**Kick-off: myoelectric prosthetic hand, right side**

We are to build a powered hand for people who have lost a hand below the elbow. The buyer is a group of limb clinics. It owns the hands, lends them to patients and repairs them in its own workshops. A worn drive must therefore be replaceable with ordinary workshop tools. This is a premium product, and repair cost matters more to the buyer than price. Volume is 200 a year.

**What it must do**
- Grasp a cylinder, pinch with the fingertips, hold a key against the side of the index, and point with the index.
- Change between these without help from the other hand.
- Press with 31.4 N at the thumb, 11.7 N at the index and 14.6 N at each other fingertip, one digit at a time.
- Hold a 1 kg object, with no current in its motors while it holds.
- Close from open in 0.7 s.

**Limits**
- Mass 478 g, without socket and battery.
- No longer than 215 mm from plug end to fingertip, and no wider than 95 mm across the four fingers.
- 24 W of motor power in all, from 7.4 V nominal (6 to 8.4 V).
- Daily wear indoors and out, with splashes at a washbasin.

**What it fits**
- The clinics' forearm sockets. They take a 44 mm plug, with a locking groove for 3 mm balls 8.7 mm from the plug's end and 24 drive teeth on a 35.6 mm circle.
- A coaxial pin in the middle of the socket brings the supply and two electrode signals.
- The wearer must be able to turn the hand in the socket and take it off, but it must not come off by accident.

**Who makes it**
We are a small precision machining shop. At this volume there is no money for hardened injection tools, and one technician builds each hand at the bench.

# The design

## What the forces ask of each joint

The thumb's pad is 61 mm from its flexion axis: 31.4 N × 0.061 m = 1.9 N m. The middle finger's pad has a lever of 71 mm, so 14.6 N asks for 1.0 N m. The index needs 11.7 N × 0.070 m = 0.8 N m. These torques are needed only in the last moment of a grasp. After that the hand must hold without motor current.

## How many motors

| Question | Option | At the brief's limits | Result |
|---|---|---|---|
| Motors | Six: one per digit, one to swing the thumb | 6 × 8 W = 48 W, and 63 g more in gearmotors | Over on power and mass |
| | One for all | The index can't point alone | Fails |
| | **Three** | 3 × 8 W = 24 W | Kept |
| Thumb swing | Set by hand | Needs the other hand | Fails |
| | **Shared with the index** | No extra motor | Kept |
| Last three fingers | Cords and a differential | Wraps odd shapes, but cords wear and the clinic pays | Loses |
| | **Spur gears** | The fingers move in step | Kept |
| Holding | Bevel gears, motor stalled | Draws current as long as the grasp lasts | Fails |
| | **Worm** | Locks itself | Kept |

M1 flexes the thumb, M2 works the index and swings the thumb, and M3 shuts the other three. M1 lies inside the thumb. M2 and M3 lie lengthwise in the palm, side by side. The fingers are curved in one piece and pivot only at the knuckle, so there is no second joint to wear.

## One worm drive, used three times

Each motor is 10 mm across and 43 mm long with its 64:1 gearhead. It turns a single-start worm against a 28-tooth bronze wheel. At 3.3 A the motor gives 3.8 mN m:

3.8 mN m × 64 × 0.73 × 28 × 0.44 = 2.2 N m at the wheel (1.0 N m continuous).

The lead angle is 4.9°, and at 44% efficiency the wheel can't drive the worm back. The thrust is 2.2 N m / 9.84 mm = 224 N, too much to put on a small gearhead. Two thrust ball bearings, rated 590 and 640 N static, take it instead. The motor sits in a turned mount that slides in without turning, so its lead isn't twisted. One cone-point screw locks the mount.

## Index and thumb from one half turn

M2's wheel turns a 9.2 mm crank. A 30.1 mm rod joins it to an 8.5 mm rocker on the index. Over 180° of crank the index opens, passes the dead centre and shuts again: 73° into the key grasp, 86° into the pinch. At the worst end the linkage passes on 0.79 of the crank's torque, so the index tip can press with 2.2 × 0.79 / 0.070 = 25 N.

Around the dead centre a Geneva mechanism swings the thumb 50° and locks it at both ends. Its centres are 15 mm apart and its pin is 15 × sin 25° = 6.34 mm out, so the pin enters nearly along the slot and the thumb starts almost from rest. The crank and thumb axes are square to each other, so crossed helical gears of 18 and 12 teeth join them. These gears touch almost at a point. The driver therefore holds M2 to 0.8 A, or 0.5 N m, while the thumb swings.

The price is overlap: when the thumb is within 7° of opposition, the index is already about 18° from fully open.

## Three fingers on one countershaft

M3's wheel sits on a 5 mm hexagon shaft with three toothed sectors, each meshing one to one with a finger. Pairs of 28 teeth for the middle finger and 24 for the others let the middle knuckle stand 2.9 mm higher. Sectors are enough, as the fingers turn only 80°. Set screws on the shaft's flats and presses on the finger hubs take the play out of the hexagons. The backlash of the teeth remains.

## Pieces, materials and processes

| Pieces | Material | Process | What it asks of the shape |
|---|---|---|---|
| Frame | Aluminium 7075-T6 | Milled from both faces, bored from the edges | Pocket corners of 1.7 mm radius or more |
| Thumb housing, carrier, sleeve; collar, plug, mounts | Aluminium 7075-T6 | Milled or turned | Few set-ups |
| Finger cores, carrier plate | Aluminium 7075-T6 | Laser-cut | Flat |
| Skins | Silicone | Moulded, the fingers' poured round their cores | Windows in the finger cores to key through |
| Four covers | Tough resin | Printed, painted | 1.5 mm walls, 2 mm at the back |
| Worm wheels, knuckle hubs | Phosphor bronze | Hobbed; turned | Run against steel |
| Sectors, shafts, levers, Geneva driver | Steel 42CrMo4, 30 HRC | Milled, turned, hobbed, laser-cut | Hexagon bores, broached |
| Worms, Geneva helical gear | Steel 42CrMo4, hardened | Turned, threaded or hobbed | Flanks polished |
| Pins, ball race, end ring, Geneva follower, crank helical gear | Stainless 420, hardened | Turned, milled or hobbed; bearing faces ground | Cut before hardening |
| Finger tie, ball cage | Acetal | Turned | Round, but for the cage's pockets |

At 200 sets a year printed covers need no tool. The silicone skins need moulds, but not hardened ones.

## A wrist that turns but doesn't fall off

The socket's teeth hold a hardened end ring, and the hand clicks round on it in 24 steps against four spring plungers. Lugs on the ring lift a conical race, which holds twenty balls out in the socket's groove. After half a turn, notches in the race meet the lugs. The race drops 1.7 mm, the balls sink and the hand comes off. One click before that, from either side, a spring-loaded guard pin drops into a wider hole. I estimate that it takes about 4 N m to twist past it.

## Leads and board

The board lies under the back cover, with keyed sockets opening outward. Each motor lead carries three phases and five Hall conductors. The thumb's lead is gripped at both ends and crosses both thumb axes in a loose loop. The Hall signals are the only position sensing, so each drive finds its zero on a hard stop 2° past its range.

Splashes can get in at the open finger roots and the thumb's window. At the bench the technician therefore closes each motor's seams and the exit of its lead with neutral-cure silicone, wiped flush so that the motor still slides into its bed. The plugs are filled with silicone grease, so that they can still be drawn. Spare motors are sealed in the same way. Where a gearhead's shaft comes out, only the worm's grease keeps the water off.

## Building and repairing

After the first bushes the worms go into the frame, then the Geneva parts, the countershaft gears, fingers, linkage and palm motors. The thumb is built on its carrier and set in whole. Board, wrist and covers follow.

To change M1, the skin is rolled off, one screw is taken out and the sleeve is drawn; the back cover and the thumb shell come off to free its lead and plug. M2 and M3 slide out downward and leave their worms and gears in place, but covers, board, wrist plug and collar must come off first.

## Check against the brief

- **Grasps and pointing, without the other hand:** motors drive every digit, so pointing and changing grasp are met. Whether the pads meet in each grasp is to be worked out. Wide opposed grasps suffer from the overlap above; how wide a grasp remains is to be worked out and put to the clinics.
- **Tip forces, one digit alone:** met by calculation, but missed by the index while the thumb swings. There M2's 0.5 N m leaves as little as 0.5 / 1.17 / 0.070 = 6 N, as the index turns 1.17° per degree of crank; the helical gears must be made to bear more. The thumb has 2.2 N m for 1.9, a thin margin that rests on estimated efficiencies and is to be measured; the index gives about 25 N at its worst end, and M3 has 2.2 N m for 1.0. When three fingers press together they share that torque: 2.2 / (0.071 + 0.067 + 0.051) = 11.6 N each.
- **1 kg held:** to be tested. A pinch at 11.7 N needs friction of 9.8 / (2 × 11.7) = 0.42 at the pads.
- **No holding current:** met by calculation; locking under vibration is to be tested.
- **0.7 s:** met running free. At 6 V the wheels turn about 163°/s, so the index takes 91 / 163 = 0.56 s. Under load it is to be tested.
- **478 g:** missed. The pieces add up to an estimated 547 g, still to be weighed. That is 69 g too much, and the clutches below add to it: will the clinics accept a heavier hand, or pay for a lighter frame and skins? Whether these two can shed that much is to be worked out before we ask.
- **Length and width:** met, at about 195 mm with the middle finger fully open, and 83 mm across the fingers.
- **24 W and 7.4 V:** met by the motors' rating, 3 × 8 W. In the last tenths of a second of a grasp a drive at 3.3 A can take more than its 8 W. Three at once can then pass 24 W: the controller must tighten them in turn, or the clinics allow the peak.
- **Splashes:** to be tested. The board is coated, and the motors' cases and the plugs are sealed, but the finger roots and the thumb's window are open and the gearheads' shafts have only grease round them. Bare 42CrMo4 behind these openings can rust, and needs a protective finish.
- **Socket:** drawn to the given sizes; fit, click and release are to be tested, as are the guard against coming off by accident and the fit of the six-pole coaxial connector for supply and electrodes.
- **Repair with ordinary tools:** met for the motors, though M2 and M3 take long to reach. A worn wheel in the palm means driving out its shaft and a pressed bush; that is to be tried.
- **Cost:** not costed.

Two weak spots come with the worms. There is no slip clutch: the thrust bearings reach their static rating at about 65 N on the index tip and 95 N on the thumb, so the wearer must not lean on the hand. And with a flat battery a grasp stays shut. Before any patient wears the hand, the wheels of M2 and M3 each need a slip clutch, set between the 2.2 N m of a grasp and the bearings' 590 N × 9.84 mm = 5.8 N m, so that the other hand can pull the fingers open. The bronze teeth lower that ceiling: 590 / (5 × 0.7 × 0.35) = 480 MPa on one tooth is more than most phosphor bronze bears, so the setting must be worked out from them. After a slip the drive must find its zero again, so M3's hard stop must move from its wheel to the fingers' side of the clutch. The thumb's wheel has no room to slip, so the wearer's instructions forbid leaning on the hand. Protection from overload and opening by the other hand are missed until the clutches are worked out: whether they fit inside their wheels, and whether a key grasp lets go while the thumb stays locked, is to be tried. Even with them the thumb has no protection from overload. That stays open: its drive needs a piece that yields before the wheel's teeth and the bearings. The model has no clutches yet, M3's hard stop is still on its wheel, and the frame and skins haven't been lightened.

design.py (build123d, millimetres) builds the pieces and their assembly, and ends with product, the parts list, where each made piece names the folder of its shop programs. Its other words: bodies: what moves as one, the first standing still; joins: how the copies of a body hold; joints: a tree, each at 0 in the pose drawn; flexible: thin and springy; loops: pins that close a linkage; couples: gears, screws, belts and cables; followers: pushed along until they touch; springs: their two ends; cables: drawn only; order: each copy with the way it comes from, and how far; show: about six seconds of the product at work; stands: false if it is held, hung or bolted down; mounted: what a wall, door or bench holds; pushed: stays until it is moved on; part_of: the larger machine; yearly: how many are made in a year; spec: the ratings, loads, sizes and flows of such a product; drives: what moves each axis; tools: tool points with their payload. Part 1 of 4:

FILE: design.py
"""Three-motor myoelectric right hand on a quick-disconnect wrist.

z runs up from the end of the wrist plug, x from the thumb to the little finger, y from the back to the palm.
M1 lies in the thumb and flexes it. M2 works the index through a four-bar linkage and swings the thumb through
a Geneva mechanism. M3 shuts the last three fingers through spur gears. Each drive ends in a self-locking worm.
"""

from bisect import bisect
from collections import namedtuple
from functools import cache
from itertools import accumulate
from math import acos, atan, atan2, copysign, cos, degrees, dist, exp, hypot, pi, radians, sin, sqrt, tan

from build123d import *


# ---------------------------------------------------------------- shafts and bearings
HEX, HEX_PLAY, HUB_GRIP = 5, 0.03, 0.04  # drawn h9 bar; what slides onto a shaft is broached so much over it, what is pressed on a finger's hub so much under
HUB_SCREW, HUB_SCREW_L, HUB_SCREW_ANGLE, HUB_BOSS = 2.5, 3, 210, 2.3  # ISO 4026, on a flat: it takes the play out of each hexagon between worm and digit
JOURNAL, BUSH_D, BUSH_L = 4, 6, 3  # bronze bushes, r7 in H7 seats; each enters its own seat only, to a flange, a floor or flush
FLANGE_D, FLANGE_T, SHAFT_BORE = 8, 1, 2.4
RUN, PRESS, END_PLAY = 0.04, 0.02, 0.1  # off a running shaft, onto a pressed one, and along a shaft
DOWEL_D, DOWEL_L = 2.5, 6  # stock dowels, whose holes are reamed under size
HARD_PIN, STOP_PIN_L, GENEVA_PIN, GENEVA_PIN_L = 3, 12, 2.5, 6  # ISO 8734
OVERRUN = 2  # each drive has a hard stop so many degrees past both ends of its range, and finds its zero on one
RIGGING_D, RIGGING_R, RIGGING_ANGLE = 3.5, 5.7, 30  # a pin through these holes holds the countershaft's gears in step while it goes in
LEAD_IN, RUN_ON, DRILL_POINT = 0.3, 0.9, 140
HUB_R = 4.3  # of sectors and levers
CORNER, DEEP_CORNER = 1.7, 2.1  # inside corners of milled pockets

# ---------------------------------------------------------------- worm drives
MOTOR_D, MOTOR_L, GEARHEAD_L, MOTOR_SHAFT, MOTOR_FLAT, MOTOR_REACH = 10, 43, 17, 2, 0.7, 10
NOSE_THREAD, FINE_PITCH, NOSE_L, PLANET_CARRIER = 5.5, 0.5, 3, 7
WORM_MODULE, LEAD_ANGLE, WORM_D, WORM_ROOT, WORM_PLAY = 0.7, 4.9, 9.6, 6.3, 0.06  # the gearhead's shaft floats in the worm
WHEEL_TEETH, WHEEL_R, WHEEL_FACE, WHEEL_HUB, THROAT = 28, 10.65, 5, 1, 0.35  # the throat hollows the teeth by so much
RIM_CHAMFER = 0.5  # the teeth's ends pass the round corners of the wheel's slot
Thrust = namedtuple("Thrust", "bore d width at")  # a thrust ball bearing, and the worm's shoulder for it, from the middle of the worm
NEAR, FAR = Thrust(JOURNAL, 9, 4, 5.1), Thrust(3, 8, 3.5, 4)  # F4-9M toward the motor and F3-8M: 640 and 590 N static, for 224 N at peak torque
WASHER_T, FAR_BUSH_L, END_WALL = 1, 2, 1
SHIM_D, SHIM_T = 8, 0.2  # each stack is gauged from the mount's shoulder, and its shim picked to leave the worm 0.02 to 0.07 of end float
WORM_BORE, MOUNT_BORE, MOUNT_L = 9.8, 10.5, 6.1
VEE_AT, VEE_APEX, VEE_FLOOR = 1.8, 3.9, 0.5  # the mount's groove: from the gearhead's face, the radius at which its flanks would meet, its floor's width
LOCK_SCREW, LOCK_SCREW_L, LOCK_TIP = 3, 6, 0.75  # ISO 4027
LOCK_DRAW = 0.2  # its cone stands so far off the groove's middle, and draws the mount onto its shoulder
FACE, BACKLASH, PRESSURE_ANGLE = 4, 0.04, 20  # of all other gears
WORM_PITCH_D = WORM_MODULE / sin(radians(LEAD_ANGLE))
WORM_LEAD = pi * WORM_MODULE / cos(radians(LEAD_ANGLE))
WORM_CENTRES = WORM_PITCH_D / 2 + WHEEL_TEETH * WORM_LEAD / (2 * pi)
HOB_R = WORM_PITCH_D / 2 + 1.25 * WORM_MODULE  # the wheels' hob is a copy of the worm
MOUNT_SEAT, FAR_SEAT = NEAR.at + NEAR.width + SHIM_T + RUN, FAR.at + FAR.width
MOTOR_AT, WORM_TIP = MOUNT_SEAT + MOUNT_L, FAR_SEAT + FAR_BUSH_L  # the gearhead's face and the worm's far end, from its middle
WHEEL_STEPS = ((4.2, 12.1), (7.5, 11.1), (10, 8.75), (10.9, 7.4))  # a worm wheel's slot: (depth past its axis, half length)

# ---------------------------------------------------------------- fingers
SPUR_MODULE, MIDDLE_TEETH, RING_TEETH = 0.8, 28, 24  # each pair runs one to one
SECTOR_TEETH = {MIDDLE_TEETH: 9, RING_TEETH: 8}
SHAFT_Y, CRANK_Z = -8, 74  # countershaft and crankshaft
KNUCKLE_Z, INDEX_Y, MIDDLE_Y, RING_Y = 107, -8, -12, -9
COUNTER_Z = KNUCKLE_Z - sqrt((SPUR_MODULE * RING_TEETH) ** 2 - (RING_Y - SHAFT_Y) ** 2)
MIDDLE_Z = COUNTER_Z + sqrt((SPUR_MODULE * MIDDLE_TEETH) ** 2 - (MIDDLE_Y - SHAFT_Y) ** 2)
FINGER_RANGE, INDEX_RANGE = [-5, 75], [-12, 74]
STOP_R, STOP_ANGLE, WHEEL_TURN = 7.6, 246, -120  # the stop pin in the gap of M3's wheel; M2's wheel has that gap turned off its worm
GAP_FLOOR_R = 5.2  # the wheel's set screw stands out of this floor, and passes under the pin
KNUCKLE_PIN, KNUCKLE_PLAY, KNUCKLE_HEAD, POST_R, POST_T = 3, 0.03, 3.9, 3, 2
CLIP_GROOVE, CLIP_D, CLIP_T, CLIP_PLAY = 1.9, 4.5, 0.5, 0.05  # DIN 6799
HUB_END = 0.3
TIE_D, TIE_UP, TIED = 5, 6.5, {"ring": 1, "little": -1}  # the black bar between ring and little finger, and the side that it leaves each on
SLOT_R, SKIN_GAP, NAIL_STEP = 5.4, 0.3, 0.4
LEAN = (0, 1, 3, 5, 12, 22, 28, 33, 40, 44, 45)  # toward the palm, at each tenth of a finger's length
# half thickness at each tenth, as a share of that at the knuckle: (back, palm)
PLUMP = ((1, 0.93), (0.95, 0.82), (0.85, 0.75), (0.79, 0.73), (0.79, 0.66), (0.75, 0.65), (0.66, 0.65), (0.62, 0.57), (0.56, 0.57), (0.49, 0.56))
Finger = namedtuple("Finger", "x y z gap side gear core eye length root square nail edges")
FINGERS = {  # knuckle; room between its posts; side and width of its gear; its core's thickness and eye; length; root's radius and squareness; nail; edges at each tenth
    "index": Finger(-33, INDEX_Y, KNUCKLE_Z, 8.4, 1, 3, 4.76, HUB_R, 88, 11, 3.2, (9.6, 11),
                    ((-8.2, 9.6), (-8.7, 10.8), (-9.3, 10.9), (-9.6, 9.9), (-9.5, 8.6), (-10, 7.7), (-9.9, 6.8), (-10, 5.7), (-10.1, 5), (-10.3, 4.1))),
    "middle": Finger(-10, MIDDLE_Y, MIDDLE_Z, 10.5, 1, FACE, 4.76, 5.1, 89.5, 11.5, 4.5, (9.6, 11),
                     ((-9.6, 9.3), (-9.8, 9.8), (-9.8, 10), (-9.2, 9.6), (-8.8, 9.1), (-8.6, 9), (-7.9, 8.4), (-7.5, 8.1), (-7.2, 7.8), (-7, 7.4))),
    "ring": Finger(12, RING_Y, KNUCKLE_Z, 10.5, -1, FACE, 4.76, 5.1, 85, 11, 3.2, (9.2, 10.5),
                   ((-9.3, 8.8), (-10.1, 9.3), (-9.6, 9.6), (-7.8, 9.3), (-6.7, 9.3), (-6, 9.5), (-4.8, 9.6), (-3.9, 10), (-3.5, 10.4), (-2.7, 10.3))),
    "little": Finger(31, RING_Y, KNUCKLE_Z, 8, -1, FACE, 3.42, 4.8, 64.5, 10.4, 3.1, (7.4, 9.5),
                     ((-7.5, 7.7), (-7.6, 8.1), (-7.4, 8), (-6.4, 7.9), (-5.7, 8.1), (-5.1, 8.4), (-4.8, 8.7), (-4.3, 8.8), (-4.1, 8.4), (-3.3, 8.2))),
}
GEARED = {"middle": MIDDLE_TEETH, "ring": RING_TEETH, "little": RING_TEETH}
CORE_RADII = ((0.15, 4.7), (0.33, 5), (0.45, 5), (0.58, 4.7), (0.73, 3.8), (0.89, 2.5))  # (share of the length, radius)
CORE_WINDOWS = ((0.2, 0.3, 2.6), (0.39, 0.48, 2.8), (0.57, 0.64, 2.3))  # from, to, radius: the silicone keys through them

# ---------------------------------------------------------------- index linkage and Geneva mechanism
CRANK_R, ROD_L, ROCKER_R, CRANK_POSE, CRANK_ENDS = 9.2, 30.1, 8.5, -28, (-89, 91)  # from the dead centre: key grasp below, pinch above
LINK_PIN, ROD_BORE, EYE_R, ARM_T, ROD_T, ROD_W, ROD_BOW = 3, 3.5, 2.7, FINGERS["index"].gear, 2.28, 4.2, 2.7
PIN_HEAD_D, PIN_HEAD_T, CRANK_BOSS, ROCKER_STOP_R = 4.6, 0.8, 4.8, 7.2
CORE_RELIEF_R = 3.3  # the room in the index's core round the rod's eye
HELICAL_MODULE, CRANK_TEETH, GENEVA_TEETH, HELIX = 0.6, 18, 12, -45  # multiples of six: the teeth stand alike on any flat of a shaft
GENEVA_CENTRES, GENEVA_SLOT, LOCK_R, LOCK_PLAY, RELIEF_R = 15, GENEVA_PIN + 0.1, 3.9, 0.05, 13.2
SWING, FAN_R, FAN_ANGLE, GENEVA_EYE = 50, 12.8, 42, 2.5
GENEVA_ARM = GENEVA_CENTRES * sin(radians(SWING / 2))  # the pin enters along the slot, so the thumb starts and ends its swing at rest
MID_SWING = 11  # so far past the crank's dead centre the thumb is half way
GENEVA_FLOOR, GENEVA_ROOF, DRIVER_PLATE = 60, 66.2, 3

# ---------------------------------------------------------------- thumb
THUMB_X, THUMB_Y, THUMB_HEADING = -26, 7.8, 144  # the opposition axis
FLEX_OUT, FLEX_Z, THUMB_LEAN, THUMB_RANGE = 12.5, 53, 14.5, [-51, 14]
THUMB_ROLL = 6  # the carrier leans on its shaft, so that the opposed thumb meets the tip of the index
CARRIER_HALF, CARRIER_BACK, CARRIER_FRONT, CARRIER_ROUND, CARRIER_EDGE, CARRIER_BILGE = 11.5, 6, 21.5, 9, 1, 6
CARRIER_BOTTOM, CARRIER_SHOULDER, CHEEK_TOP, CARRIER_TOP = 30.6, 49.5, 57, 56.1
CHEEK_RECESS = (8.6, 50.6, 3.4, 5.6, 0.8)  # out, up, width, height, depth
CARRIER_SCREW, CARRIER_SCREW_L, CARRIER_SCREW_SUNK, CARRIER_SCREW_Z, CARRIER_SCREW_ANGLE = 3, 6, 1.7, 39, 90  # ISO 4026, on the same flat as the Geneva follower's
WHEEL_FLAT = 6.4  # the fixed wheel bears on the carrier with this flat
HOUSING_HALF, HOUSING_NOSE, SPIGOT_FROM, SPIGOT_TO = 8.2, 4.5, 11, 20
HOUSING_BACK, BACK_TO = 6.3, 6.8  # under the skin's hem its back is slimmer
SLEEVE_X, SLEEVE_D, SLEEVE_BORE, SLEEVE_DRILL, SLEEVE_DOME, SKIN_GRIP = -2, 17.6, 16, 14.5, 55.2, 0.3  # off M1's axis; the skin is stretched on
LOCK_ANGLE = 205  # one screw holds M1 and the sleeve
GREASE_D, GREASE_L, GREASE_AT, GREASE_HOLE = 5.8, 1.5, 7.4, 2  # the black plug under the skin's hem; it stands on the middle of the housing's flat
LEAD_WAY, LEAD_SLOT, SLOT_FLOOR = (-6.2, 4.6), 2.4, -5  # M1's lead is laid into an open slot of the housing
CARRIER_WAY, CARRIER_SLOT = (6.6, 44), 4.2  # and into one of the carrier: its far end and floor, its width
GROMMET_D, GROMMET_L = 3.4, 6
THUMB_ROWS = ((4.6, -9.3, 9.1, 9.2), (7, -9.9, 9.5, 9.6), (11, -10.5, 9.8, 10), (19.5, -10.7, 9.8, 10.1), (32, -10.9, 10, 10.3),
              (42.5, -11.4, 10.1, 10.5), (50, -11.8, 10, 10.4), (54.8, -11.9, 9.7, 10.1))  # along it, pad, back, half width
THUMB_TIP, THUMB_FLAT, THUMB_HEM = 67.4, ((-3.6, 4.2, 64.5), (-0.24, 0.5, 0.83)), ((0, 0, 8), (0.3, -0.03, 1))  # planes: point, normal
HEM_ROUND = 0.8

# ---------------------------------------------------------------- wrist (the interchangeable quick-disconnect plug)
# The socket's teeth hold the end ring, and the hand clicks round on it. The race rides on the end ring's lugs and keeps the balls out in the
# socket's groove. Half a turn from the pose its notches meet the lugs: it drops, the balls sink, and the hand comes off or goes on.
# One click before that, either way round, a guard pin drops in, and only a firm twist of about 4 N m takes the hand further
PLUG_D, PLUG_HUB, PLUG_SPIGOT, PLUG_TOP, SPIGOT_BORE, PLUG_FLOOR = 44, 24, 40, 21.5, 35.4, 9.4
BALL_D, BALL_COUNT, BALL_CIRCLE, BALL_Z, BALL_PHASE, BALL_POCKET, POCKET_Z = 3, 20, 21.1, 8.7, 4, 3.175, 7.9
END_RING_D, CAGE_FROM, CAGE_TO = 42, 1.5, 10.3
RACE_BORE, RACE_D, RACE_TO, RACE_CONE, RACE_DROP = 35.6, 40.1, 8.3, 30, 1.7
RING_TOP, RING_RECESS, SOCKET_TEETH, TOOTH_GAP = 3.4, 35.6, 24, 2.4
LUGS, LUG_FLAT, RELEASE = (0, 55, 125, 215, 255), 0.8, 180  # uneven, so that three at least carry the race at any other turn
KEY_D, KEY_L, KEY_Z, KEY_OUT = 2, 5, 6.3, 18.6  # the pin that turns the race with the hand
CIRCLIP_GROOVE, CIRCLIP_D, CIRCLIP_T, CIRCLIP_Z = 22.9, 29.3, 1.2, 0.8  # DIN 471
DETENTS, DETENT_CIRCLE, DETENT_D = 24, 14.3, 2  # four plungers of 24 N and the guard pin's drag hold 1.8 N m in them
PLUNGER_ANGLES, PLUNGER_D, PLUNGER_L, PLUNGER_BALL, PLUNGER_STROKE = (60, 120, 240, 300), 5, 12, 3, 0.9
GUARD_ANGLE, GUARD_CIRCLE, GUARD_HOLE = 270, 14.5, 3.2
GUARD_D, GUARD_TIP, GUARD_FLANK, GUARD_STROKE, GUARD_HEAD, GUARD_SPIGOT = 4, 2.4, 55, 0.8, 1, 2  # its flat tip rides over the detents' holes
SPRING_D, SPRING_WIRE, SPRING_COILS, SPRING_FREE, SPRING_POCKET = 6, 1.2, 7, 17, 1.5  # 27 N/mm: 85 N on the seated pin
PLUG_WELL, WELL_CIRCLE, WELL_ANGLES = 5.8, 14, (30, 90, 150, 180, 210, 330)  # to save weight
GROOVES, GROOVE_W, GROOVE_DEPTH = (13, 13.9, 14.8), 0.5, 0.3
COLLAR_D, NECK_D, COLLAR_FROM, BAND_TO, COLLAR_TO, COLLAR_LID, COLLAR_HOLE, COLLAR_CHAMFER = 49, 44.5, 15.4, 22.6, 26, 3, 24, 1.2
NOTCH_W, NOTCH_PHASE, BAND_ROUND, SET_SCREW_Z, SPANNER_HOLE = 5.8, 17, 2, 18.5, 1.8
COLLAR_SCREW, COLLAR_SCREW_L, KEY_SCREW_L = 3, 5, 6  # the long one enters a hole in the plug, and keys it to the collar
COAX_D, COAX_PITCH, COAX_L, COAX_SEAT, COAX_WELL = 18, 0.75, 14, 3.5, 20.6
FOOT_SCREWS, FOOT_DOWELS = ((-12.8, -9.1), (12.8, -9.1), (-12.8, 9.1)), ((-15, 0), (17.2, -5.2))
LID_WINDOW, LID_WINDOWS = 6, ((-7.2, -14.8), (7.2, -14.8), (-7.2, 14.8), (0, 16.5), (7.2, 14.8), (13, 10.2))  # to save weight
FOOT_HOLE, FOOT_HEAD = 3.4, 6.72  # for ISO 10642 M3

# ---------------------------------------------------------------- covers
WALL, SEAM, SIDE_SEAM_Y, CAP_SEAM_Z = 1.5, 0.3, -4, 84
BACK_WALL = 2  # the flat back takes the knocks; the palm is ribbed
DISH_R = 3.6  # across the shallow dishes inside the wall where the drives pass close
PALM_ROWS = (  # z, left, right, back, palm, fullness of back and palm, y of the widest line
    (22.9, -27.3, 27.2, -21.2, 21.2, 2.6, 2.6, -2), (24.3, -28.9, 28.6, -23, 23, 2.7, 2.6, -2), (26.5, -30.2, 30.1, -24, 24, 2.9, 2.6, -2.3),
    (31, -32.4, 32.1, -24.5, 24, 3.1, 2.6, -3), (38, -35.2, 33.8, -24.6, 23.3, 3.2, 2.7, -4), (45, -37.4, 35.1, -24.6, 22.4, 3.3, 2.8, -4.6),
    (55, -39.6, 36, -24.5, 21.6, 3.5, 3, -5), (64, -41.1, 36.7, -24.4, 20.7, 3.8, 3.2, -5), (74, -42.3, 37.4, -24.3, 19.1, 4, 3.3, -5),
    (84, -42.9, 37.7, -24.3, 17.3, 4, 3.3, -5), (90, -42.9, 37.9, -24.3, 16.2, 3.9, 3.3, -5), (96, -42.7, 38.1, -24.3, 14.8, 3.7, 3.3, -5),
    (100, -42.4, 38.3, -24.3, 12.5, 3.5, 3.3, -5), (105, -42, 38.3, -24, 7, 3.4, 3.3, -5), (110, -41.5, 38, -22.4, 4, 3.4, 3.3, -5), (114, -41, 37.5, -19.6, 2, 3.4, 3.3, -5))
VALLEYS, VALLEY_W, VALLEY_DEPTH, RIDGES_FROM, ULNAR_DROP = (-21.5, 1, 22.2), 5.5, 2.6, 58, 2  # between the knuckles' ridges
LEFT_SEAM = ((-15.6, 22), (-18.3, 29.8), (-21.2, 38.4), (-24.6, 49.7), (-27.3, 59.9), (-29, 68.9), (-30.1, 73.4), (-32.8, 77.7), (-37.3, 81), (-45, CAP_SEAM_Z))
RIGHT_SEAM = ((15.8, 22), (19, 30.8), (22.3, 42.1), (24.7, 53.3), (25.9, 63.4), (26.7, 71.3), (28.3, 76), (31.6, 80), (35.8, 82.6), (40, CAP_SEAM_Z))
KNUCKLE_EDGE = (  # x, z, radius: the notches and tongues of the back cover, from the little finger's side
    (40, 102, 0), (35, 96.2, 7), (23.9, 100, 6), (23.1, 111.8, 0.8), (21.3, 111.8, 0.8), (20.2, 100.1, 3), (2.7, 100.1, 2.5), (2.3, 113, 1.1), (-0.2, 113, 1.1),
    (-0.6, 104.5, 1), (-10, 103.3, 40), (-19.6, 104.4, 1), (-20.1, 112.8, 1.2), (-22.9, 112.8, 1.2), (-23.4, 100.8, 2), (-34, 99.5, 30), (-45, 101.5, 0))
KNUCKLE_BLEND, RECESS_BLEND = 0.7, 0.5
WRIST_ARCH = ((-19, 22, 0), (-12.5, 25.8, 9), (12.5, 25.8, 9), (19, 22, 0))
LEDGE_Z, LEDGE_FROM, LEDGE_SLOPE = 99, 1, 0.15  # the palm cap's top, under the shut fingers
COVER_SCREWS, COVER_SEAT, RECESS_D, BOSS_D = ((-20, 69.5), (20, 69.5), (0, 36)), -21.8, 5.8, 8
SHELL_SCREWS, SHELL_SEAT = ((-4.8, 50), (23, 50), (-18.3, 79.3)), 15
SHELL_RIBS, SHELL_RIB_L = ((9, 36), (9, 63), (9, 73)), 23  # pass a grasp's load on to the plate
THUMB_SEAM = ((-12, 20), (-36, 85))  # parts the shell through the thumb's window, so that it comes off the finished hand
WINDOW = (28.9, 62.1)  # the thumb's
TAB_R, TAB_T, TABS = 2.6, 2.5, (((-16.4, 30.5), (-36, 32)), ((-26.3, 67.6), (-44, 63)))  # under the back cover: screw, root
CAP_SCREWS, CAP_SEAT = ((-18.3, 88.8), (22.6, 88.8)), 13
COVER_RIB_Y, COVER_RIB_FROM, COVER_RIB_FOOT = -15.6, 74, 92
LANDING = 0.2  # ribs and hoods give so far before they land on the frame
HOOD_FROM, HOOD_TO, HOOD_ROUND, HOOD_GAP = -35, 40, 1.4, 0.4  # the hoods over the fingers' sectors, in degrees round the knuckle from the palm's side
LIGHT, LIGHT_D, LIGHT_L = (0, 59.7), 1.5, 9.5

# ---------------------------------------------------------------- frame, plate and board
FRAME_BACK, FRAME_FRONT, PAD_Y, BROW_Y, SPAR_Y, RIB_Y = -12.5, 12.3, -15, 11.7, 4.2, -3.6
FRAME_TOP, FLAP_Z, POST_STEP = COUNTER_Z + WORM_TIP, 95.6, 4.4  # lower under the skins' flaps; so far under its knuckle a post steps out as far toward the palm
MOTOR_Y, M2_X, M3_X = SHAFT_Y + WORM_CENTRES, 3.3, FINGERS["ring"].x + (FINGERS["ring"].gap - WHEEL_FACE) / 2 - END_PLAY
FRAME_LEFT, FRAME_RIGHT, FOOT_LEFT, FOOT_RIGHT, RAIL_X, BAY_X, LUG_R, LUG_ROUND, LUG_Z = -39.2, 34.4, -19, 22, 26, -7.5, 4.5, 4, 31
SCREEN_X, SCREEN_Y, SCREEN_T, SCREEN_CORNER = -23.8, -9.3, 1, 2.5  # the tray that screens the board from the thumb's window
WEB_Y, BOSS_Y, GENEVA_BACK = -2, -3.8, -5.5  # the floors under the board, round the lock screws and behind the Geneva driver
CHANNEL, BED_END = MOUNT_BORE + END_PLAY, 18  # a motor's bed: its width, and its end from the middle of the worm
PLATE_T, PLATE_WINDOW, PLATE_WINDOW_R = 1.21, ((9.1, 39), (9.1, 68)), 8.5
PLATE_OUTLINE = ((-10, 26.5), (22, 26.5), (26, 38), (26, 62), (21.5, 68), (21.5, 83), (-21.5, 83), (-21.5, 69), (-3, 69), (-3, 56), (-8, 56), (-8, 36))
PLATE_SCREWS, PLATE_DOWELS = ((-6, 30), (23, 57.5), (-3.7, 79)), ((-4.8, 41), (23, 41))
BOARD_T, BOARD_HOLE, BOARD_SCREWS = 1.2, 2.2, ((-19.5, 58.6), (23.2, 45), (0, 44))
BOARD_OUTLINE = ((-19.5, 38), (-2.7, 38), (-1.2, 39.5), (1.2, 39.5), (5.7, 35), (22, 35), (26, 39), (26, 64), (-22.5, 64), (-22.5, 50), (-19.5, 47))
SOCKETS = {"M1": (-11, 54.8, 8, -90), "M2": (11.6, 41.9, 8, 0), "M3": (17, 54.8, 8, 90), "wrist": (-11, 41.9, 6, 0)}  # x, z, poles, turn: each opens outward
SOCKET_PITCH, SOCKET_ENDS, SOCKET_L, SOCKET_H, PLUG_OUT = 1.5, 5.25, 6, 2, 2
LEAD_D, WRIST_LEAD_D, CLIP_W, CLIP_WALL = 2.2, 2.4, 4, 0.5


# ================================================================ worked-out places
def polar(radius, angle, about=(0, 0)):
    return about[0] + radius * cos(radians(angle)), about[1] + radius * sin(radians(angle))


def heading(a, b):
    return degrees(atan2(b[1] - a[1], b[0] - a[0]))


def corner(a, b, opposite):
    """The angle between the sides a and b of a triangle."""
    return degrees(acos((a * a + b * b - opposite * opposite) / (2 * a * b)))


def pitch_r(module, teeth, helix=0):
    return module * teeth / cos(radians(helix)) / 2


def tip_r(module, teeth, helix=0):
    return pitch_r(module, teeth, helix) + module


def web_r(teeth):
    """Where a sector's straight flanks end, just under its teeth."""
    return pitch_r(SPUR_MODULE, teeth) - 1.25 * SPUR_MODULE - 0.3


def hood_r(name):
    return tip_r(SPUR_MODULE, GEARED[name]) + HOOD_GAP + WALL


def post_face(name, side):
    return FINGERS[name].x + side * FINGERS[name].gap / 2


def gear_x(name):
    """The middle of a finger's sector or rocker."""
    f = FINGERS[name]
    return f.x + f.side * (f.gap / 2 - HUB_END - f.gear / 2)


def core_x(name):
    f = FINGERS[name]
    return gear_x(name) - f.side * (f.gear + f.core) / 2


def hub_angle(name):
    """Where a finger's rocker or the first tooth of its sector points, from +y toward +z; on the countershaft the first teeth point along +y."""
    if name == "index":
        return ROCKER_ANGLE
    f, pitch = FINGERS[name], 360 / GEARED[name]
    line = heading((SHAFT_Y, COUNTER_Z), (f.y, f.z))
    return line - 180 + (line + 2 * pitch) % pitch - 1.5 * pitch


CRANK_AT, INDEX_AT = (SHAFT_Y, CRANK_Z), (INDEX_Y, KNUCKLE_Z)
DEAD_CENTRE = heading(CRANK_AT, INDEX_AT) - corner(dist(CRANK_AT, INDEX_AT), CRANK_R + ROD_L, ROCKER_R)


def rocker_angle(crank):
    pin = polar(CRANK_R, DEAD_CENTRE + crank, CRANK_AT)
    return heading(INDEX_AT, pin) + corner(dist(INDEX_AT, pin), ROCKER_R, ROD_L)


CRANK_ANGLE, ROCKER_ANGLE = DEAD_CENTRE + CRANK_POSE, rocker_angle(CRANK_POSE)
CRANK_PIN_AT, ROCKER_PIN_AT = polar(CRANK_R, CRANK_ANGLE, CRANK_AT), polar(ROCKER_R, ROCKER_ANGLE, INDEX_AT)
ARM_X = gear_x("index") + ARM_T / 2
ROD_X = ARM_X - ARM_T - END_PLAY - ROD_T / 2
CRANK_HUB = ARM_X - (FRAME_LEFT + BUSH_L) - END_PLAY
HELICAL_R, GENEVA_RATIO = pitch_r(HELICAL_MODULE, GENEVA_TEETH, HELIX), CRANK_TEETH / GENEVA_TEETH
HELICAL_X = gear_x("middle") - FACE - 2 * END_PLAY
GENEVA_Y = SHAFT_Y + (1 + GENEVA_RATIO) * HELICAL_R
GENEVA_X = THUMB_X + sqrt(GENEVA_CENTRES**2 - (GENEVA_Y - THUMB_Y) ** 2)
GENEVA_LINE = heading((THUMB_X, THUMB_Y), (GENEVA_X, GENEVA_Y))
GENEVA_TOP = CRANK_Z + FACE / 2 + END_PLAY
DRIVER_ANGLE = GENEVA_LINE + 180 + GENEVA_RATIO * (CRANK_POSE - MID_SWING)
GENEVA_SHAFT_ANGLE = 180 / GENEVA_TEETH - 90 + GENEVA_RATIO * CRANK_ANGLE - degrees((GENEVA_X - HELICAL_X) / HELICAL_R)
LOCK_AT = polar(GENEVA_CENTRES, SWING / 2)
GENEVA_H, DRIVER_H = GENEVA_ROOF - GENEVA_FLOOR - 2 * END_PLAY, CRANK_Z - FACE / 2 - GENEVA_FLOOR - END_PLAY
CRANK_STOP_Z = polar(CRANK_R, DEAD_CENTRE + CRANK_ENDS[0] - OVERRUN, CRANK_AT)[1] - EYE_R  # the crank's eye lands on the thumb's upper lug
SHAFTS = {  # the faces of the two bushes that each shaft lies between
    "counter": (gear_x("middle") - FACE / 2 - END_PLAY, FRAME_RIGHT - BUSH_L), "crank": (FRAME_LEFT + BUSH_L, M2_X + WHEEL_FACE / 2 + END_PLAY),
    "geneva": (GENEVA_FLOOR, GENEVA_TOP), "thumb": (LUG_Z + BUSH_L, CRANK_STOP_Z - BUSH_L)}
PINS = {name: (post_face(first, side) + side * POST_T, post_face(name, -side) - side * POST_T)  # the faces under a knuckle pin's head and clip
        for name, first, side in (("index", "index", -1), ("middle", "middle", -1), ("ring", "little", 1))}
STOP_PIN_AT = polar(STOP_R, STOP_ANGLE, (SHAFT_Y, COUNTER_Z))
ROCKER_FLANK = degrees(acos((HUB_R - EYE_R) / ROCKER_R) - acos((HUB_R + HARD_PIN / 2) / ROCKER_STOP_R))  # so far ahead of the rocker its flank meets a pin
ROCKER_STOP_AT = polar(ROCKER_STOP_R, rocker_angle(CRANK_ENDS[1] + OVERRUN) - ROCKER_FLANK, INDEX_AT)
STOP_PINS = [(M3_X - WHEEL_FACE / 2 + STOP_PIN_L, *STOP_PIN_AT), (FRAME_LEFT + STOP_PIN_L, *ROCKER_STOP_AT)]  # their ends toward +x
STOP_LEANS = THUMB_LEAN - THUMB_RANGE[0] + OVERRUN, THUMB_LEAN - THUMB_RANGE[1] - OVERRUN  # the thumb housing's heel and nose land on the carrier

X, Y, Z = Vector(1, 0, 0), Vector(0, 1, 0), Vector(0, 0, 1)
PITCH = {2: 0.4, 2.5: 0.45, 3: 0.5, 5: 0.8}
Drilling = namedtuple("Drilling", "kind d at way depth blind", defaults=[False])  # kind: drill, ream, tap; with a flat floor: flat (drilled), seat (reamed)
BASE = (Align.CENTER, Align.CENTER, Align.MIN)


# ================================================================ shared features
def pilot_d(hole):
    return round(hole.d - {"ream": 0.2, "seat": 0.2, "tap": PITCH.get(hole.d)}.get(hole.kind, 0), 1 if hole.kind == "ream" else 2)


def drill(holes):
    """Cuts holes in the piece being built. Reamed mouths have a lead-in; under a blind thread or seat the drill runs on."""
    for h in holes:
        r, pilot, deep = h.d / 2, pilot_d(h) / 2, h.depth + RUN_ON
        mouth = [(r + LEAD_IN, 0), (r, LEAD_IN)] if h.kind in ("ream", "seat") else [(r, 0)]
        end = [(pilot, h.depth), (pilot, deep), (0, deep + pilot / tan(radians(DRILL_POINT / 2)))] if h.blind else [(0, h.depth)]
        add(turned([(0, 0), *mouth, (r, h.depth), *end]).moved(Plane(h.at, z_dir=h.way).location), mode=Mode.SUBTRACT)


def turned(profile):
    """A body of revolution about z from (radius, z) corners."""
    with BuildPart() as body:
        with BuildSketch(Plane.XZ):
            Polygon(*profile, align=None)
        revolve(axis=Axis.Z)
    return body.part


def outline(corners, plane=Plane.XY):
    """A polygon whose corners (u, v, radius) may be rounded."""
    with BuildSketch() as sketch:
        with BuildLine():
            Polyline(*[c[:2] for c in corners], close=True)
        make_face()
        for c in corners:
            if len(c) > 2 and c[2]:
                fillet(sketch.vertices().sort_by_distance((*c[:2], 0))[0], c[2])
    return plane * sketch.sketch


def link(a, ra, b, rb):
    """Two circles and the tangents between them."""
    way, spread = heading(a, b), degrees(acos((ra - rb) / dist(a, b)))
    with BuildSketch() as sketch:
        with BuildLine():
            ThreePointArc(*[polar(ra, way + t, a) for t in (spread, 180, -spread)])
            ThreePointArc(*[polar(rb, way + t, b) for t in (-spread, 0, spread)])
            for t in (spread, -spread):
                Line(polar(ra, way + t, a), polar(rb, way + t, b))
        make_face()
    return sketch.sketch


def hexagon(flats=HEX, angle=0):
    return [polar(flats / sqrt(3), angle + 60 * k) for k in range(6)]


def broach(angle=0, flats=HEX + HEX_PLAY):
    extrude(outline(hexagon(flats, angle)), amount=100, both=True, mode=Mode.SUBTRACT)


def screw_boss(angle=HUB_SCREW_ANGLE, reach=HEX / 2 + HUB_SCREW_L):
    """A hub's outline, drawn out round its set screw"""
    return link((0, 0), HUB_R, polar(reach - HUB_BOSS, angle), HUB_BOSS)


def screw_hole(z=0, angle=HUB_SCREW_ANGLE, d=HUB_SCREW, length=HUB_SCREW_L):
    """The thread for a set screw that bears on a flat of the shaft"""
    return Drilling("tap", d, (*polar(HEX / 2 + length, angle), z), -Vector(polar(1, angle)), length + LEAD_IN)


def gear_outline(module, teeth, helix, tip, z, shift=0):
    """The section of an involute gear at a height z; at z = 0 it has a tooth on +x."""
    r = pitch_r(module, teeth, helix)
    pressure = atan(tan(radians(PRESSURE_ANGLE)) / cos(radians(helix)))
    base, root = r * cos(pressure), r + shift - 1.25 * module

    def half_tooth(radius):
        roll = acos(min(base / radius, 1))
        return degrees(pi / (2 * teeth) + (shift * tan(pressure) - BACKLASH / 2) / r + tan(pressure) - pressure - tan(roll) + roll)

    radii = [root + (tip - root) * k / 5 for k in range(6)]
    with BuildSketch() as sketch:
        with BuildLine():
            for k in range(teeth):
                at, pitch = 360 * k / teeth, 360 / teeth
                rise, fall = ([polar(q, at + way * half_tooth(q)) for q in radii] for way in (-1, 1))
                Spline(*rise)
                ThreePointArc(rise[-1], polar(tip, at), fall[-1])
                Spline(*fall[::-1])
                ThreePointArc(fall[0], polar(root, at + pitch / 2), polar(root, at + pitch - half_tooth(root)))
        make_face()
    return sketch.face().moved(Pos(0, 0, z) * Rot(0, 0, degrees(z * tan(radians(helix)) / r)))


@cache
def toothed(module, teeth, helix=0):
    """A gear about z, centred on z = 0."""
    face = gear_outline(module, teeth, helix, tip_r(module, teeth, helix), -FACE / 2)
    twist = degrees(FACE * tan(radians(helix)) / pitch_r(module, teeth, helix))
    return Solid.extrude_linear_with_rotation(face, (0, 0, -FACE / 2), (0, 0, FACE), twist) if helix else Solid.extrude(face, Z * FACE)


def throat_rise(z):
    """How much further out a worm wheel's teeth stand, so far from its middle."""
    return min(HOB_R - sqrt(HOB_R**2 - z**2), THROAT)


@cache
def throated():
    """A worm wheel's teeth, hollowed to the worm so that they touch it along lines"""
    levels = [WHEEL_FACE * k / 6 for k in range(-3, 4)]
    half, edge = WHEEL_FACE / 2, WHEEL_R - RIM_CHAMFER
    with BuildPart() as teeth:
        add(Solid.make_loft([gear_outline(WORM_MODULE, WHEEL_TEETH, LEAD_ANGLE, WHEEL_R, z, throat_rise(z)).outer_wire() for z in levels]))
        add(solid_of([(edge - 1, -half - 1), (edge + half, 0), (edge - 1, half + 1)]), mode=Mode.INTERSECT)
    return teeth.part


def rigging_hole(face):
    return Drilling("drill", RIGGING_D, (*polar(RIGGING_R, RIGGING_ANGLE), face / 2), -Z, face + WHEEL_HUB)


# ================================================================ sculpted bodies
def section(left, right, back, front, n_back, n_front, mid, dip=None):
    """An outline in x and y, widest at y = mid. n: 2 an ellipse, 4 nearly square. dip(x) sinks the back."""
    centre, half, edges = (left + right) / 2, (right - left) / 2, []
    for high, power, sink in ((back - mid, n_back, dip), (front - mid, n_front, None)):
        spans, fine = 26 if sink else 10, []
        for k in range(401):
            x = centre + half * copysign(abs(cos(k * pi / 400)) ** (2 / power), 200 - k)
            rise = sin(k * pi / 400) ** (2 / power) if 0 < k < 400 else 0
            fine.append(Vector(x, mid + rise * (high + (sink(x) if sink else 0))))
        run = [0, *accumulate((b - a).length for a, b in zip(fine, fine[1:]))]
        spots = [(bisect(run, s := run[-1] * k / spans) - 1, s) for k in range(1, spans)]
        points = [fine[0], *(fine[i] + (fine[i + 1] - fine[i]) * ((s - run[i]) / (run[i + 1] - run[i])) for i, s in spots), fine[-1]]
        ways = [Y * copysign(run[-1] / spans, way * high) for way in (1, -1)]
        edges.append(Edge.make_spline(points, ways, parameters=list(range(spans + 1)), scale=False))
    return Wire(edges)


def dome(row, depth, square=2):
    """Rows that close a body beyond this row: round from the side, and from the back as square as asked."""
    s, left, right, back, front, *rest = row
    centre, half, rows = (left + right) / 2, (right - left) / 2, []
    for angle in (12, 24, 36, 48, 58, 68, 76, 83):
        out, thick = sin(radians(angle)), cos(radians(angle))
        wide = half * (1 - out**square) ** (1 / square)
        rows.append((s + depth * out, centre - wide, centre + wide, back * thick, front * thick, *rest))
    return rows


def even(rows, count):
    """Rows at even steps, on curves that pass through the given ones and never overshoot them."""
    steps = [hypot(b[0] - a[0], max(abs(v - u) for u, v in zip(a[1:5], b[1:5]))) for a, b in zip(rows, rows[1:])]
    rates = [[(v - u) / h for u, v in zip(a, b)] for a, b, h in zip(rows, rows[1:], steps)]
    slopes = [rates[0], *([2 * p * q / (p + q) if p * q > 0 else 0 for p, q in zip(a, b)] for a, b in zip(rates, rates[1:])), rates[-1]]
    out = []
    for i in range(count):
        s, k = i * sum(steps) / (count - 1), 0
        while k < len(steps) - 1 and s > steps[k]:
            s, k = s - steps[k], k + 1
        t, h = s / steps[k], steps[k]
        out.append([(1 + 2 * t) * (1 - t) ** 2 * a + t * (1 - t) ** 2 * h * p + t * t * (3 - 2 * t) * b + t * t * (t - 1) * h * q
                    for a, b, p, q in zip(rows[k], rows[k + 1], slopes[k], slopes[k + 1])])
    return out


def lean(share):
    """A finger's lean, blended from tenth to tenth."""
    weights = [exp(-((10 * share - k) ** 2)) for k in range(len(LEAN))]
    return sum(w * a for w, a in zip(weights, LEAN)) / sum(weights) if share > 0 else 0


def spine(name, share):
    """The point (y, z) of a finger's middle line, from its knuckle."""
    step, leans = FINGERS[name].length * share / 60, [radians(lean(share * (k + 0.5) / 60)) for k in range(60)]
    return step * sum(map(sin, leans)), step * sum(map(cos, leans))


def across_finger(name, s):
    share = s / FINGERS[name].length
    return Pos(0, *spine(name, share)) * Rot(-lean(share), 0, 0)


@cache
def finger_body(name, under=0):
    """A finger's outer shape about its knuckle, or only its last third, so far under the surface."""
    f = FINGERS[name]
    rows = [(f.length * k / 10, left + under, right - under, under - f.root * back, f.root * front - under, 2.4 + (f.square - 2.4) * 0.55**k, 2.4, 0)
            for k, ((left, right), (back, front)) in enumerate(zip(f.edges, PLUMP))]
    rows = rows + dome(rows[-1], f.length / 10 - under, 2.4)
    rows = even(rows[7:], 20) if under else even(dome(rows[0], -f.root, f.square)[::-1] + rows, 56)
    return Solid.make_loft([section(*r[1:]).moved(across_finger(name, r[0])) for r in rows])


def knuckle_dip(z):
    """How far the back sinks at this height: valleys between the knuckles, and a fall toward the little finger."""
    share = max(z - RIDGES_FROM, 0) / (KNUCKLE_Z - RIDGES_FROM)
    return lambda x: VALLEY_DEPTH * share**1.6 * sum(exp(-(((x - v) / VALLEY_W) ** 2)) for v in VALLEYS) + ULNAR_DROP * min(share, 1) ** 4 / (1 + exp(-x / 4))


@cache
def palm_body(under=0, under_back=None):
    """The palm's outer shape, or the shape so far under it."""
    rows, depths = [], (under, -under, under_back or under, -under)
    for k, r in enumerate(PALM_ROWS):
        a, b = PALM_ROWS[max(k - 1, 0)], PALM_ROWS[min(k + 1, len(PALM_ROWS) - 1)]
        sizes = [r[i] + depth * hypot(1, (b[i] - a[i]) / (b[0] - a[0])) for i, depth in enumerate(depths, 1)]
        rows.append((r[0], *sizes, *r[5:]))
    return Solid.make_loft([section(*r[1:], knuckle_dip(r[0])).moved(Pos(0, 0, r[0])) for r in even(rows, 34)])


@cache
def thumb_body():
    rows = [(s, pad, back, -half, half, 2.1, 2.1, 0) for s, pad, back, half in THUMB_ROWS]
    rows = even(rows + dome(rows[-1], THUMB_TIP - rows[-1][0]), 40)
    with BuildPart() as body:
        add(Solid.make_loft([section(*r[1:]).moved(Pos(0, 0, r[0])) for r in rows]))
        split(bisect_by=Plane(THUMB_FLAT[0], z_dir=THUMB_FLAT[1]), keep=Keep.BOTTOM)
        split(bisect_by=Plane(THUMB_HEM[0], z_dir=THUMB_HEM[1]), keep=Keep.TOP)
        fillet(body.faces().sort_by(Axis.Z)[0].edges(), HEM_ROUND)
    return body.part


# ================================================================ fingers
def core_outline(name):
    radii = ((0, FINGERS[name].eye), *CORE_RADII)
    with BuildSketch() as sketch:
        for (a, ra), (b, rb) in zip(radii, radii[1:]):
            add(link(spine(name, a), ra, spine(name, b), rb))
        for a, b, r in CORE_WINDOWS:
            r *= FINGERS[name].length / FINGERS["middle"].length
            add(link(spine(name, a), r, spine(name, b), r), mode=Mode.SUBTRACT)
        if name == "index":  # the rod runs beside this flank; its relief is open toward the mould's slide
            pin = polar(ROCKER_R, ROCKER_ANGLE)
            add(link((pin[0], -HUB_R), CORE_RELIEF_R, pin, CORE_RELIEF_R), mode=Mode.SUBTRACT)
    return sketch.sketch


def tie_holes(name):
    thickness = FINGERS[name].core
    return [Drilling("drill", KNUCKLE_PIN, (0, TIE_UP, thickness / 2), -Z, thickness)] if name in TIED else []


def finger_core(name):
    """The aluminium blade in a finger"""
    with BuildPart() as core:
        extrude(core_outline(name), amount=FINGERS[name].core / 2, both=True)
        broach(hub_angle(name), HEX - HUB_GRIP)
        drill(tie_holes(name))
    return core.part


def root_slot(name):
    """The room in a finger's root for its posts, and for its rocker or the hood over its sector"""
    half, heel = FINGERS[name].gap / 2 + POST_T + SKIN_GAP, (-SLOT_R - 2, -15)
    with BuildPart() as slot:
        with BuildSketch(Plane.YZ):
            if name in GEARED:
                r = hood_r(name) + SKIN_GAP
                top = polar(r, HOOD_TO + FINGER_RANGE[1] + 2 * OVERRUN)
                with BuildLine():
                    Polyline(top, heel, (r, heel[1]), (r, 0))
                    ThreePointArc((r, 0), (0, r), top)
                make_face()
            else:
                top = -SLOT_R, ROCKER_PIN_AT[1] - KNUCKLE_Z + EYE_R + SKIN_GAP
                add(outline([heel, (*top, 4.5), (15, top[1]), (15, heel[1])]))
        extrude(amount=half, both=True)
        back = Plane((0, *top), x_dir=X, z_dir=(0, top[0] - heel[0], top[1] - heel[1]))
        extrude(outline([(-half, 0.1, 2), (half, 0.1, 2), (half, 25), (-half, 25)], back), amount=30, both=True, mode=Mode.INTERSECT)
    return slot.part


def flap_holes(name):
    """The ways in for hub and clip on the gear's side, for the pin on the other, and for the tie"""
    f = FINGERS[name]
    wall = f.gap / 2 + POST_T + SKIN_GAP
    with BuildPart() as holes:
        with BuildSketch(Plane.YZ.offset(f.side * wall)):
            Circle(3.1)
        extrude(amount=f.side * 6)
        if side := TIED.get(name):
            extrude(Plane.YZ.offset(side * wall) * link((0, 0), 3.1, (0, TIE_UP), TIE_D / 2 + 0.1), amount=6, dir=X * side)
        with BuildSketch(Plane.YZ.offset(-f.side * wall)):
            Circle(KNUCKLE_HEAD / 2 + 0.2)
        extrude(amount=-f.side * 6)
    return holes.part


@cache
def nailed_finger(name):
    f = FINGERS[name]
    width, length = f.nail
    middle = sum(f.edges[-1]) / 2
    with BuildPart() as nail:
        with BuildSketch(Plane(across_finger(name, f.length - 1 - length / 2) * Plane.XZ.offset(1).location)), Locations((middle, 0)):
            RectangleRounded(width, length, 0.3 * width)
        extrude(amount=10)
        add(finger_body(name, -NAIL_STEP), mode=Mode.INTERSECT)
    with BuildPart() as finger:
        add(finger_body(name))
        add(nail.part)
    return finger.part


def finger_skin(name):
    with BuildPart() as skin:
        add(nailed_finger(name))
        add(root_slot(name), mode=Mode.SUBTRACT)
        add(flap_holes(name), mode=Mode.SUBTRACT)
        extrude(Plane.YZ.offset(core_x(name) - FINGERS[name].x) * core_outline(name), amount=FINGERS[name].core / 2, both=True, mode=Mode.SUBTRACT)
    return skin.part


def make_index_core():
    return finger_core("index")


def make_middle_core():
    return finger_core("middle")


def make_ring_core():
    return finger_core("ring")


def make_little_core():
    return finger_core("little")


def make_index_skin():
    return finger_skin("index")


def make_middle_skin():
    return finger_skin("middle")


def make_ring_skin():
    return finger_skin("ring")


def make_little_skin():
    return finger_skin("little")


@cache
def sector(teeth, drives):
    """As many teeth as a finger's travel needs"""
    pitch, web = 360 / teeth, web_r(teeth)
    ends = -pitch / 2, (SECTOR_TEETH[teeth] - 0.5) * pitch
    with BuildPart() as gear:
        with BuildSketch():
            Circle(HUB_R)
            if drives:
                add(screw_boss())
            flanks = [polar(HUB_R, end + way * degrees(acos(HUB_R / web))) for end, way in zip(ends, (-1, 1))]
            rim = [polar(web, ends[0]), polar(20, ends[0]), polar(20, sum(ends) / 2), polar(20, ends[1]), polar(web, ends[1])]
            add(outline([(0, 0), flanks[0], *rim, flanks[1]]))
            Circle(tip_r(SPUR_MODULE, teeth), mode=Mode.INTERSECT)
        extrude(amount=FACE / 2, both=True)
    return gear.part


def finger_sector(teeth, drives=False):
    """One that drives is screwed to the countershaft; its mate is pressed on the finger's hub."""
    with BuildPart() as gear:
        add(sector(teeth, drives))
        add(toothed(SPUR_MODULE, teeth), mode=Mode.INTERSECT)
        broach(flats=HEX + HEX_PLAY if drives else HEX - HUB_GRIP)
        drill([rigging_hole(FACE)])
        if drives:
            drill([screw_hole()])
    return gear.part


def make_middle_sector():
    return finger_sector(MIDDLE_TEETH)


def make_ring_sector():
    return finger_sector(RING_TEETH)


def make_middle_drive_sector():
    return finger_sector(MIDDLE_TEETH, drives=True)


def make_ring_drive_sector():
    return finger_sector(RING_TEETH, drives=True)


def hub_profile(name):
    f = FINGERS[name]
    r, length, land = HEX / 2 - 0.1, f.gap - END_PLAY, HUB_END - END_PLAY / 2
    top = land + f.gear + f.core
    return [(r, 0), (r, land), (r + 0.6, land + 0.6), (r + 0.6, top - 0.6), (r, top), (r, length)]


def knuckle_hub(name):
    """A finger's bronze bearing: pressed through core and sector or rocker, it ties them without play. The reamer then goes through again"""
    with BuildPart() as hub:
        add(solid_of(hub_profile(name)))
        extrude(outline(hexagon()), amount=FINGERS[name].gap, mode=Mode.INTERSECT)
        Hole(KNUCKLE_PIN / 2)
    return hub.part


def make_index_hub():
    return knuckle_hub("index")


def make_short_hub():
    return knuckle_hub("little")


def make_long_hub():
    return knuckle_hub("middle")

def knuckle_pin_profile(name):
    r, groove = (KNUCKLE_PIN - KNUCKLE_PLAY) / 2, abs(PINS[name][1] - PINS[name][0]) + END_PLAY
    land = groove + CLIP_T + CLIP_PLAY
    return [(KNUCKLE_HEAD / 2, -PIN_HEAD_T), (KNUCKLE_HEAD / 2, 0), (r, 0), (r, groove), (CLIP_GROOVE / 2, groove), (CLIP_GROOVE / 2, land),
            (r, land), (r, land + CLIP_T), (r - LEAD_IN, land + CLIP_T + LEAD_IN)]


def make_index_pin():
    return solid_of(knuckle_pin_profile("index"))


def make_middle_pin():
    return solid_of(knuckle_pin_profile("middle"))


def make_ring_pin():
    """Carries the little finger too."""
    return solid_of(knuckle_pin_profile("ring"))


TIE_X = core_x("ring") + FINGERS["ring"].core / 2
TIE_L, TIE_END = core_x("little") - FINGERS["little"].core / 2 - TIE_X, (KNUCKLE_PIN - RUN) / 2
TIE_PROFILE = [(TIE_END - LEAD_IN, -3), (TIE_END, LEAD_IN - 3), (TIE_END, 0), (TIE_D / 2, 0), (TIE_D / 2, TIE_L - FACE - 1), (2, TIE_L - FACE - 0.5), (2, TIE_L),
               (TIE_END, TIE_L), (TIE_END, TIE_L + 3 - LEAD_IN), (TIE_END - LEAD_IN, TIE_L + 3)]


def solid_of(profile):
    return turned([(0, profile[0][1]), *profile, (0, profile[-1][1])])


def make_finger_tie():
    """Its pegs stand in the cores of ring and little finger"""
    return solid_of(TIE_PROFILE)


# ================================================================ worm drives, about the middle of the worm, the motor below
def make_gearmotor():
    """Brushless motor with Hall sensors on a 64:1 planetary gearhead"""
    r, joint = MOTOR_D / 2, -MOTOR_AT - GEARHEAD_L
    with BuildPart() as motor:
        add(solid_of([(r - 0.3, -MOTOR_AT - MOTOR_L), (r, 0.3 - MOTOR_AT - MOTOR_L), (r, joint - 0.3), (r - 0.3, joint), (r, joint + 0.3), (r, -MOTOR_AT),
                      (NOSE_THREAD / 2, -MOTOR_AT), (NOSE_THREAD / 2, NOSE_L - MOTOR_AT)]))
        drill([Drilling("drill", MOTOR_SHAFT + RUN, (0, 0, NOSE_L - MOTOR_AT), -Z, NOSE_L + 1), Drilling("drill", PLANET_CARRIER + RUN, (0, 0, -MOTOR_AT - 1), -Z, 1 + 2 * RUN)])
    return motor.part


def motor_shaft_section(play=0):
    with BuildSketch() as sketch:
        Circle((MOTOR_SHAFT + play) / 2)
        split(bisect_by=Plane.YZ.offset(MOTOR_FLAT + play / 2), keep=Keep.BOTTOM)
    return sketch.sketch


def make_gearmotor_shaft():
    with BuildPart() as shaft:
        with Locations((0, 0, -MOTOR_AT - 2 - RUN)):
            Cylinder(PLANET_CARRIER / 2, 1, align=BASE)
            Cylinder(MOTOR_SHAFT / 2, NOSE_L + 2 + RUN, align=BASE)
        extrude(Plane.XY.offset(MOTOR_REACH - MOTOR_AT) * motor_shaft_section(), amount=NOSE_L - MOTOR_REACH)
    return shaft.part


def worm_end(bearing, tip):
    """From the crest over a bearing's shoulder to the tip of its journal."""
    r = (bearing.bore - RUN) / 2
    return [(WORM_D / 2, bearing.at - 1), (WORM_ROOT / 2 - 0.1, bearing.at), (r, bearing.at), (r, tip - LEAD_IN), (r - LEAD_IN, tip)]


WORM_TAIL, WORM_NOSE = MOUNT_SEAT + BUSH_L - END_PLAY, WORM_TIP - END_PLAY
WORM_NEAR, WORM_FAR = [(r, -z) for r, z in worm_end(NEAR, WORM_TAIL)], worm_end(FAR, WORM_NOSE)
WORM_RELIEF = Drilling("drill", MOTOR_SHAFT + 0.1, (0, 0, WORM_NOSE), -Z, WORM_NOSE + MOTOR_AT - MOTOR_REACH)


def half_groove(r):
    return WORM_LEAD / 4 + (r - WORM_PITCH_D / 2) * tan(radians(PRESSURE_ANGLE))


def make_worm():
    """Single start, right-handed; a groove lies on +x"""
    with BuildPart() as groove:
        with BuildLine():
            Helix(WORM_LEAD, WORM_LEAD, WORM_PITCH_D / 2)
        with BuildSketch(Plane.XZ):
            root, out = WORM_ROOT / 2, WORM_D / 2 + 0.2
            Polygon((root, -half_groove(root)), (out, -half_groove(out)), (out, half_groove(out)), (root, half_groove(root)), align=None)
        sweep(is_frenet=True)
    with BuildPart() as worm:
        add(solid_of(WORM_NEAR[::-1] + WORM_FAR), rotation=(0, 0, 90))
        for turn in range(-3, 3):
            add(groove.part.moved(Pos(0, 0, turn * WORM_LEAD)), mode=Mode.SUBTRACT)
        extrude(motor_shaft_section(WORM_PLAY), amount=-WORM_TAIL, mode=Mode.SUBTRACT)
        drill([WORM_RELIEF])
    return worm.part


def thrust_race(bearing):
    r, out, top = bearing.bore / 2, bearing.d / 2 - 0.1, bearing.width - WASHER_T
    return turned([(r, 0), (out, 0), (out, WASHER_T), (out - 0.4, WASHER_T), (out - 0.4, top), (r + 0.5, top), (r + 0.5, WASHER_T), (r, WASHER_T)])


def thrust_washer(bearing):
    """Its housing washer."""
    with BuildPart() as washer:
        with Locations((0, 0, bearing.width - WASHER_T)):
            Cylinder(bearing.d / 2, WASHER_T, align=BASE)
        Hole(bearing.bore / 2 + 0.1)
    return washer.part


def make_near_thrust_race():
    return thrust_race(NEAR)


def make_near_thrust_washer():
    return thrust_washer(NEAR)


def make_shim():
    with BuildPart() as shim:
        Cylinder(SHIM_D / 2, SHIM_T, align=BASE)
        Hole((JOURNAL + END_PLAY) / 2)
    return shim.part


def make_far_thrust_race():
    return thrust_race(FAR)


def make_far_thrust_washer():
    return thrust_washer(FAR)


MOUNT_R = (MOUNT_BORE - RUN) / 2
MOUNT_VEE = [(VEE_APEX + abs(z), VEE_AT + z) for z in (VEE_APEX - MOUNT_R, -VEE_FLOOR / 2, VEE_FLOOR / 2, MOUNT_R - VEE_APEX)]
MOUNT_NOSE = [(MOUNT_R, MOUNT_L - 0.15), (MOUNT_R - 0.15, MOUNT_L)]
MOUNT_INSIDE = [(BUSH_D / 2 + 0.2, MOUNT_L), (BUSH_D / 2, MOUNT_L - 0.2), (BUSH_D / 2, MOUNT_L - BUSH_L)]


def make_motor_mount():
    """Screwed tight on the gearhead at the bench, it slides into its bore with the lead any way round; a cone point in its groove locks it"""
    return turned([(NOSE_THREAD / 2, 0), (MOUNT_R, 0), *MOUNT_VEE, *MOUNT_NOSE, *MOUNT_INSIDE, (NOSE_THREAD / 2, MOUNT_L - BUSH_L)])


def stop_gap():
    """What the stop pin sweeps in a worm wheel over the fingers' range"""
    ends = STOP_ANGLE - FINGER_RANGE[1] - OVERRUN, STOP_ANGLE - FINGER_RANGE[0] + OVERRUN
    with BuildSketch() as gap:
        first, last = ([polar(HARD_PIN / 2, end + side, polar(r, end)) for r in (2, 20)] for end, side in zip(ends, (-90, 90)))
        add(outline([*first, *last[::-1]]))
        Circle(GAP_FLOOR_R, mode=Mode.SUBTRACT)
        fillet([v for v in gap.vertices() if hypot(v.X, v.Y) < STOP_R], CORNER)
    return gap.sketch


def worm_wheel_blank(radius=WHEEL_R):
    with BuildPart() as blank:
        Cylinder(radius, WHEEL_FACE)
        extrude(stop_gap(), amount=WHEEL_FACE, both=True, mode=Mode.SUBTRACT)
    return blank.part


def make_worm_wheel():
    with BuildPart() as wheel:
        add(worm_wheel_blank(WHEEL_R + 1))
        add(throated(), mode=Mode.INTERSECT)
        with Locations((0, 0, -WHEEL_FACE / 2 - WHEEL_HUB)):
            Cylinder(HUB_R, WHEEL_HUB, align=BASE)
        broach()
        drill([rigging_hole(WHEEL_FACE), screw_hole()])
    return wheel.part


def thumb_wheel_blank(radius=WHEEL_R):
    with BuildPart() as blank:
        Cylinder(radius, WHEEL_FACE)
        with PolarLocations(WHEEL_FLAT, 2, 180, 180):
            Box(10, 30, 2 * WHEEL_FACE, align=(Align.MIN, Align.CENTER, Align.CENTER), mode=Mode.SUBTRACT)
    return blank.part


def make_thumb_wheel():
    """A segment that stands still in the carrier: one flat bears on it, the other clears the shell"""
    with BuildPart() as wheel:
        add(thumb_wheel_blank(WHEEL_R + 1))
        add(throated(), mode=Mode.INTERSECT)
        Hole(JOURNAL / 2)
    return wheel.part


# ================================================================ shafts, gears and linkage
def helical_gear(teeth):
    """Two of these, hardened and crossed, take the crank's turn to the Geneva driver"""
    with BuildPart() as gear:
        add(toothed(HELICAL_MODULE, teeth, HELIX))
        broach()
    return gear.part


def make_crank_helical_gear():
    return helical_gear(CRANK_TEETH)


def make_geneva_helical_gear():
    return helical_gear(GENEVA_TEETH)
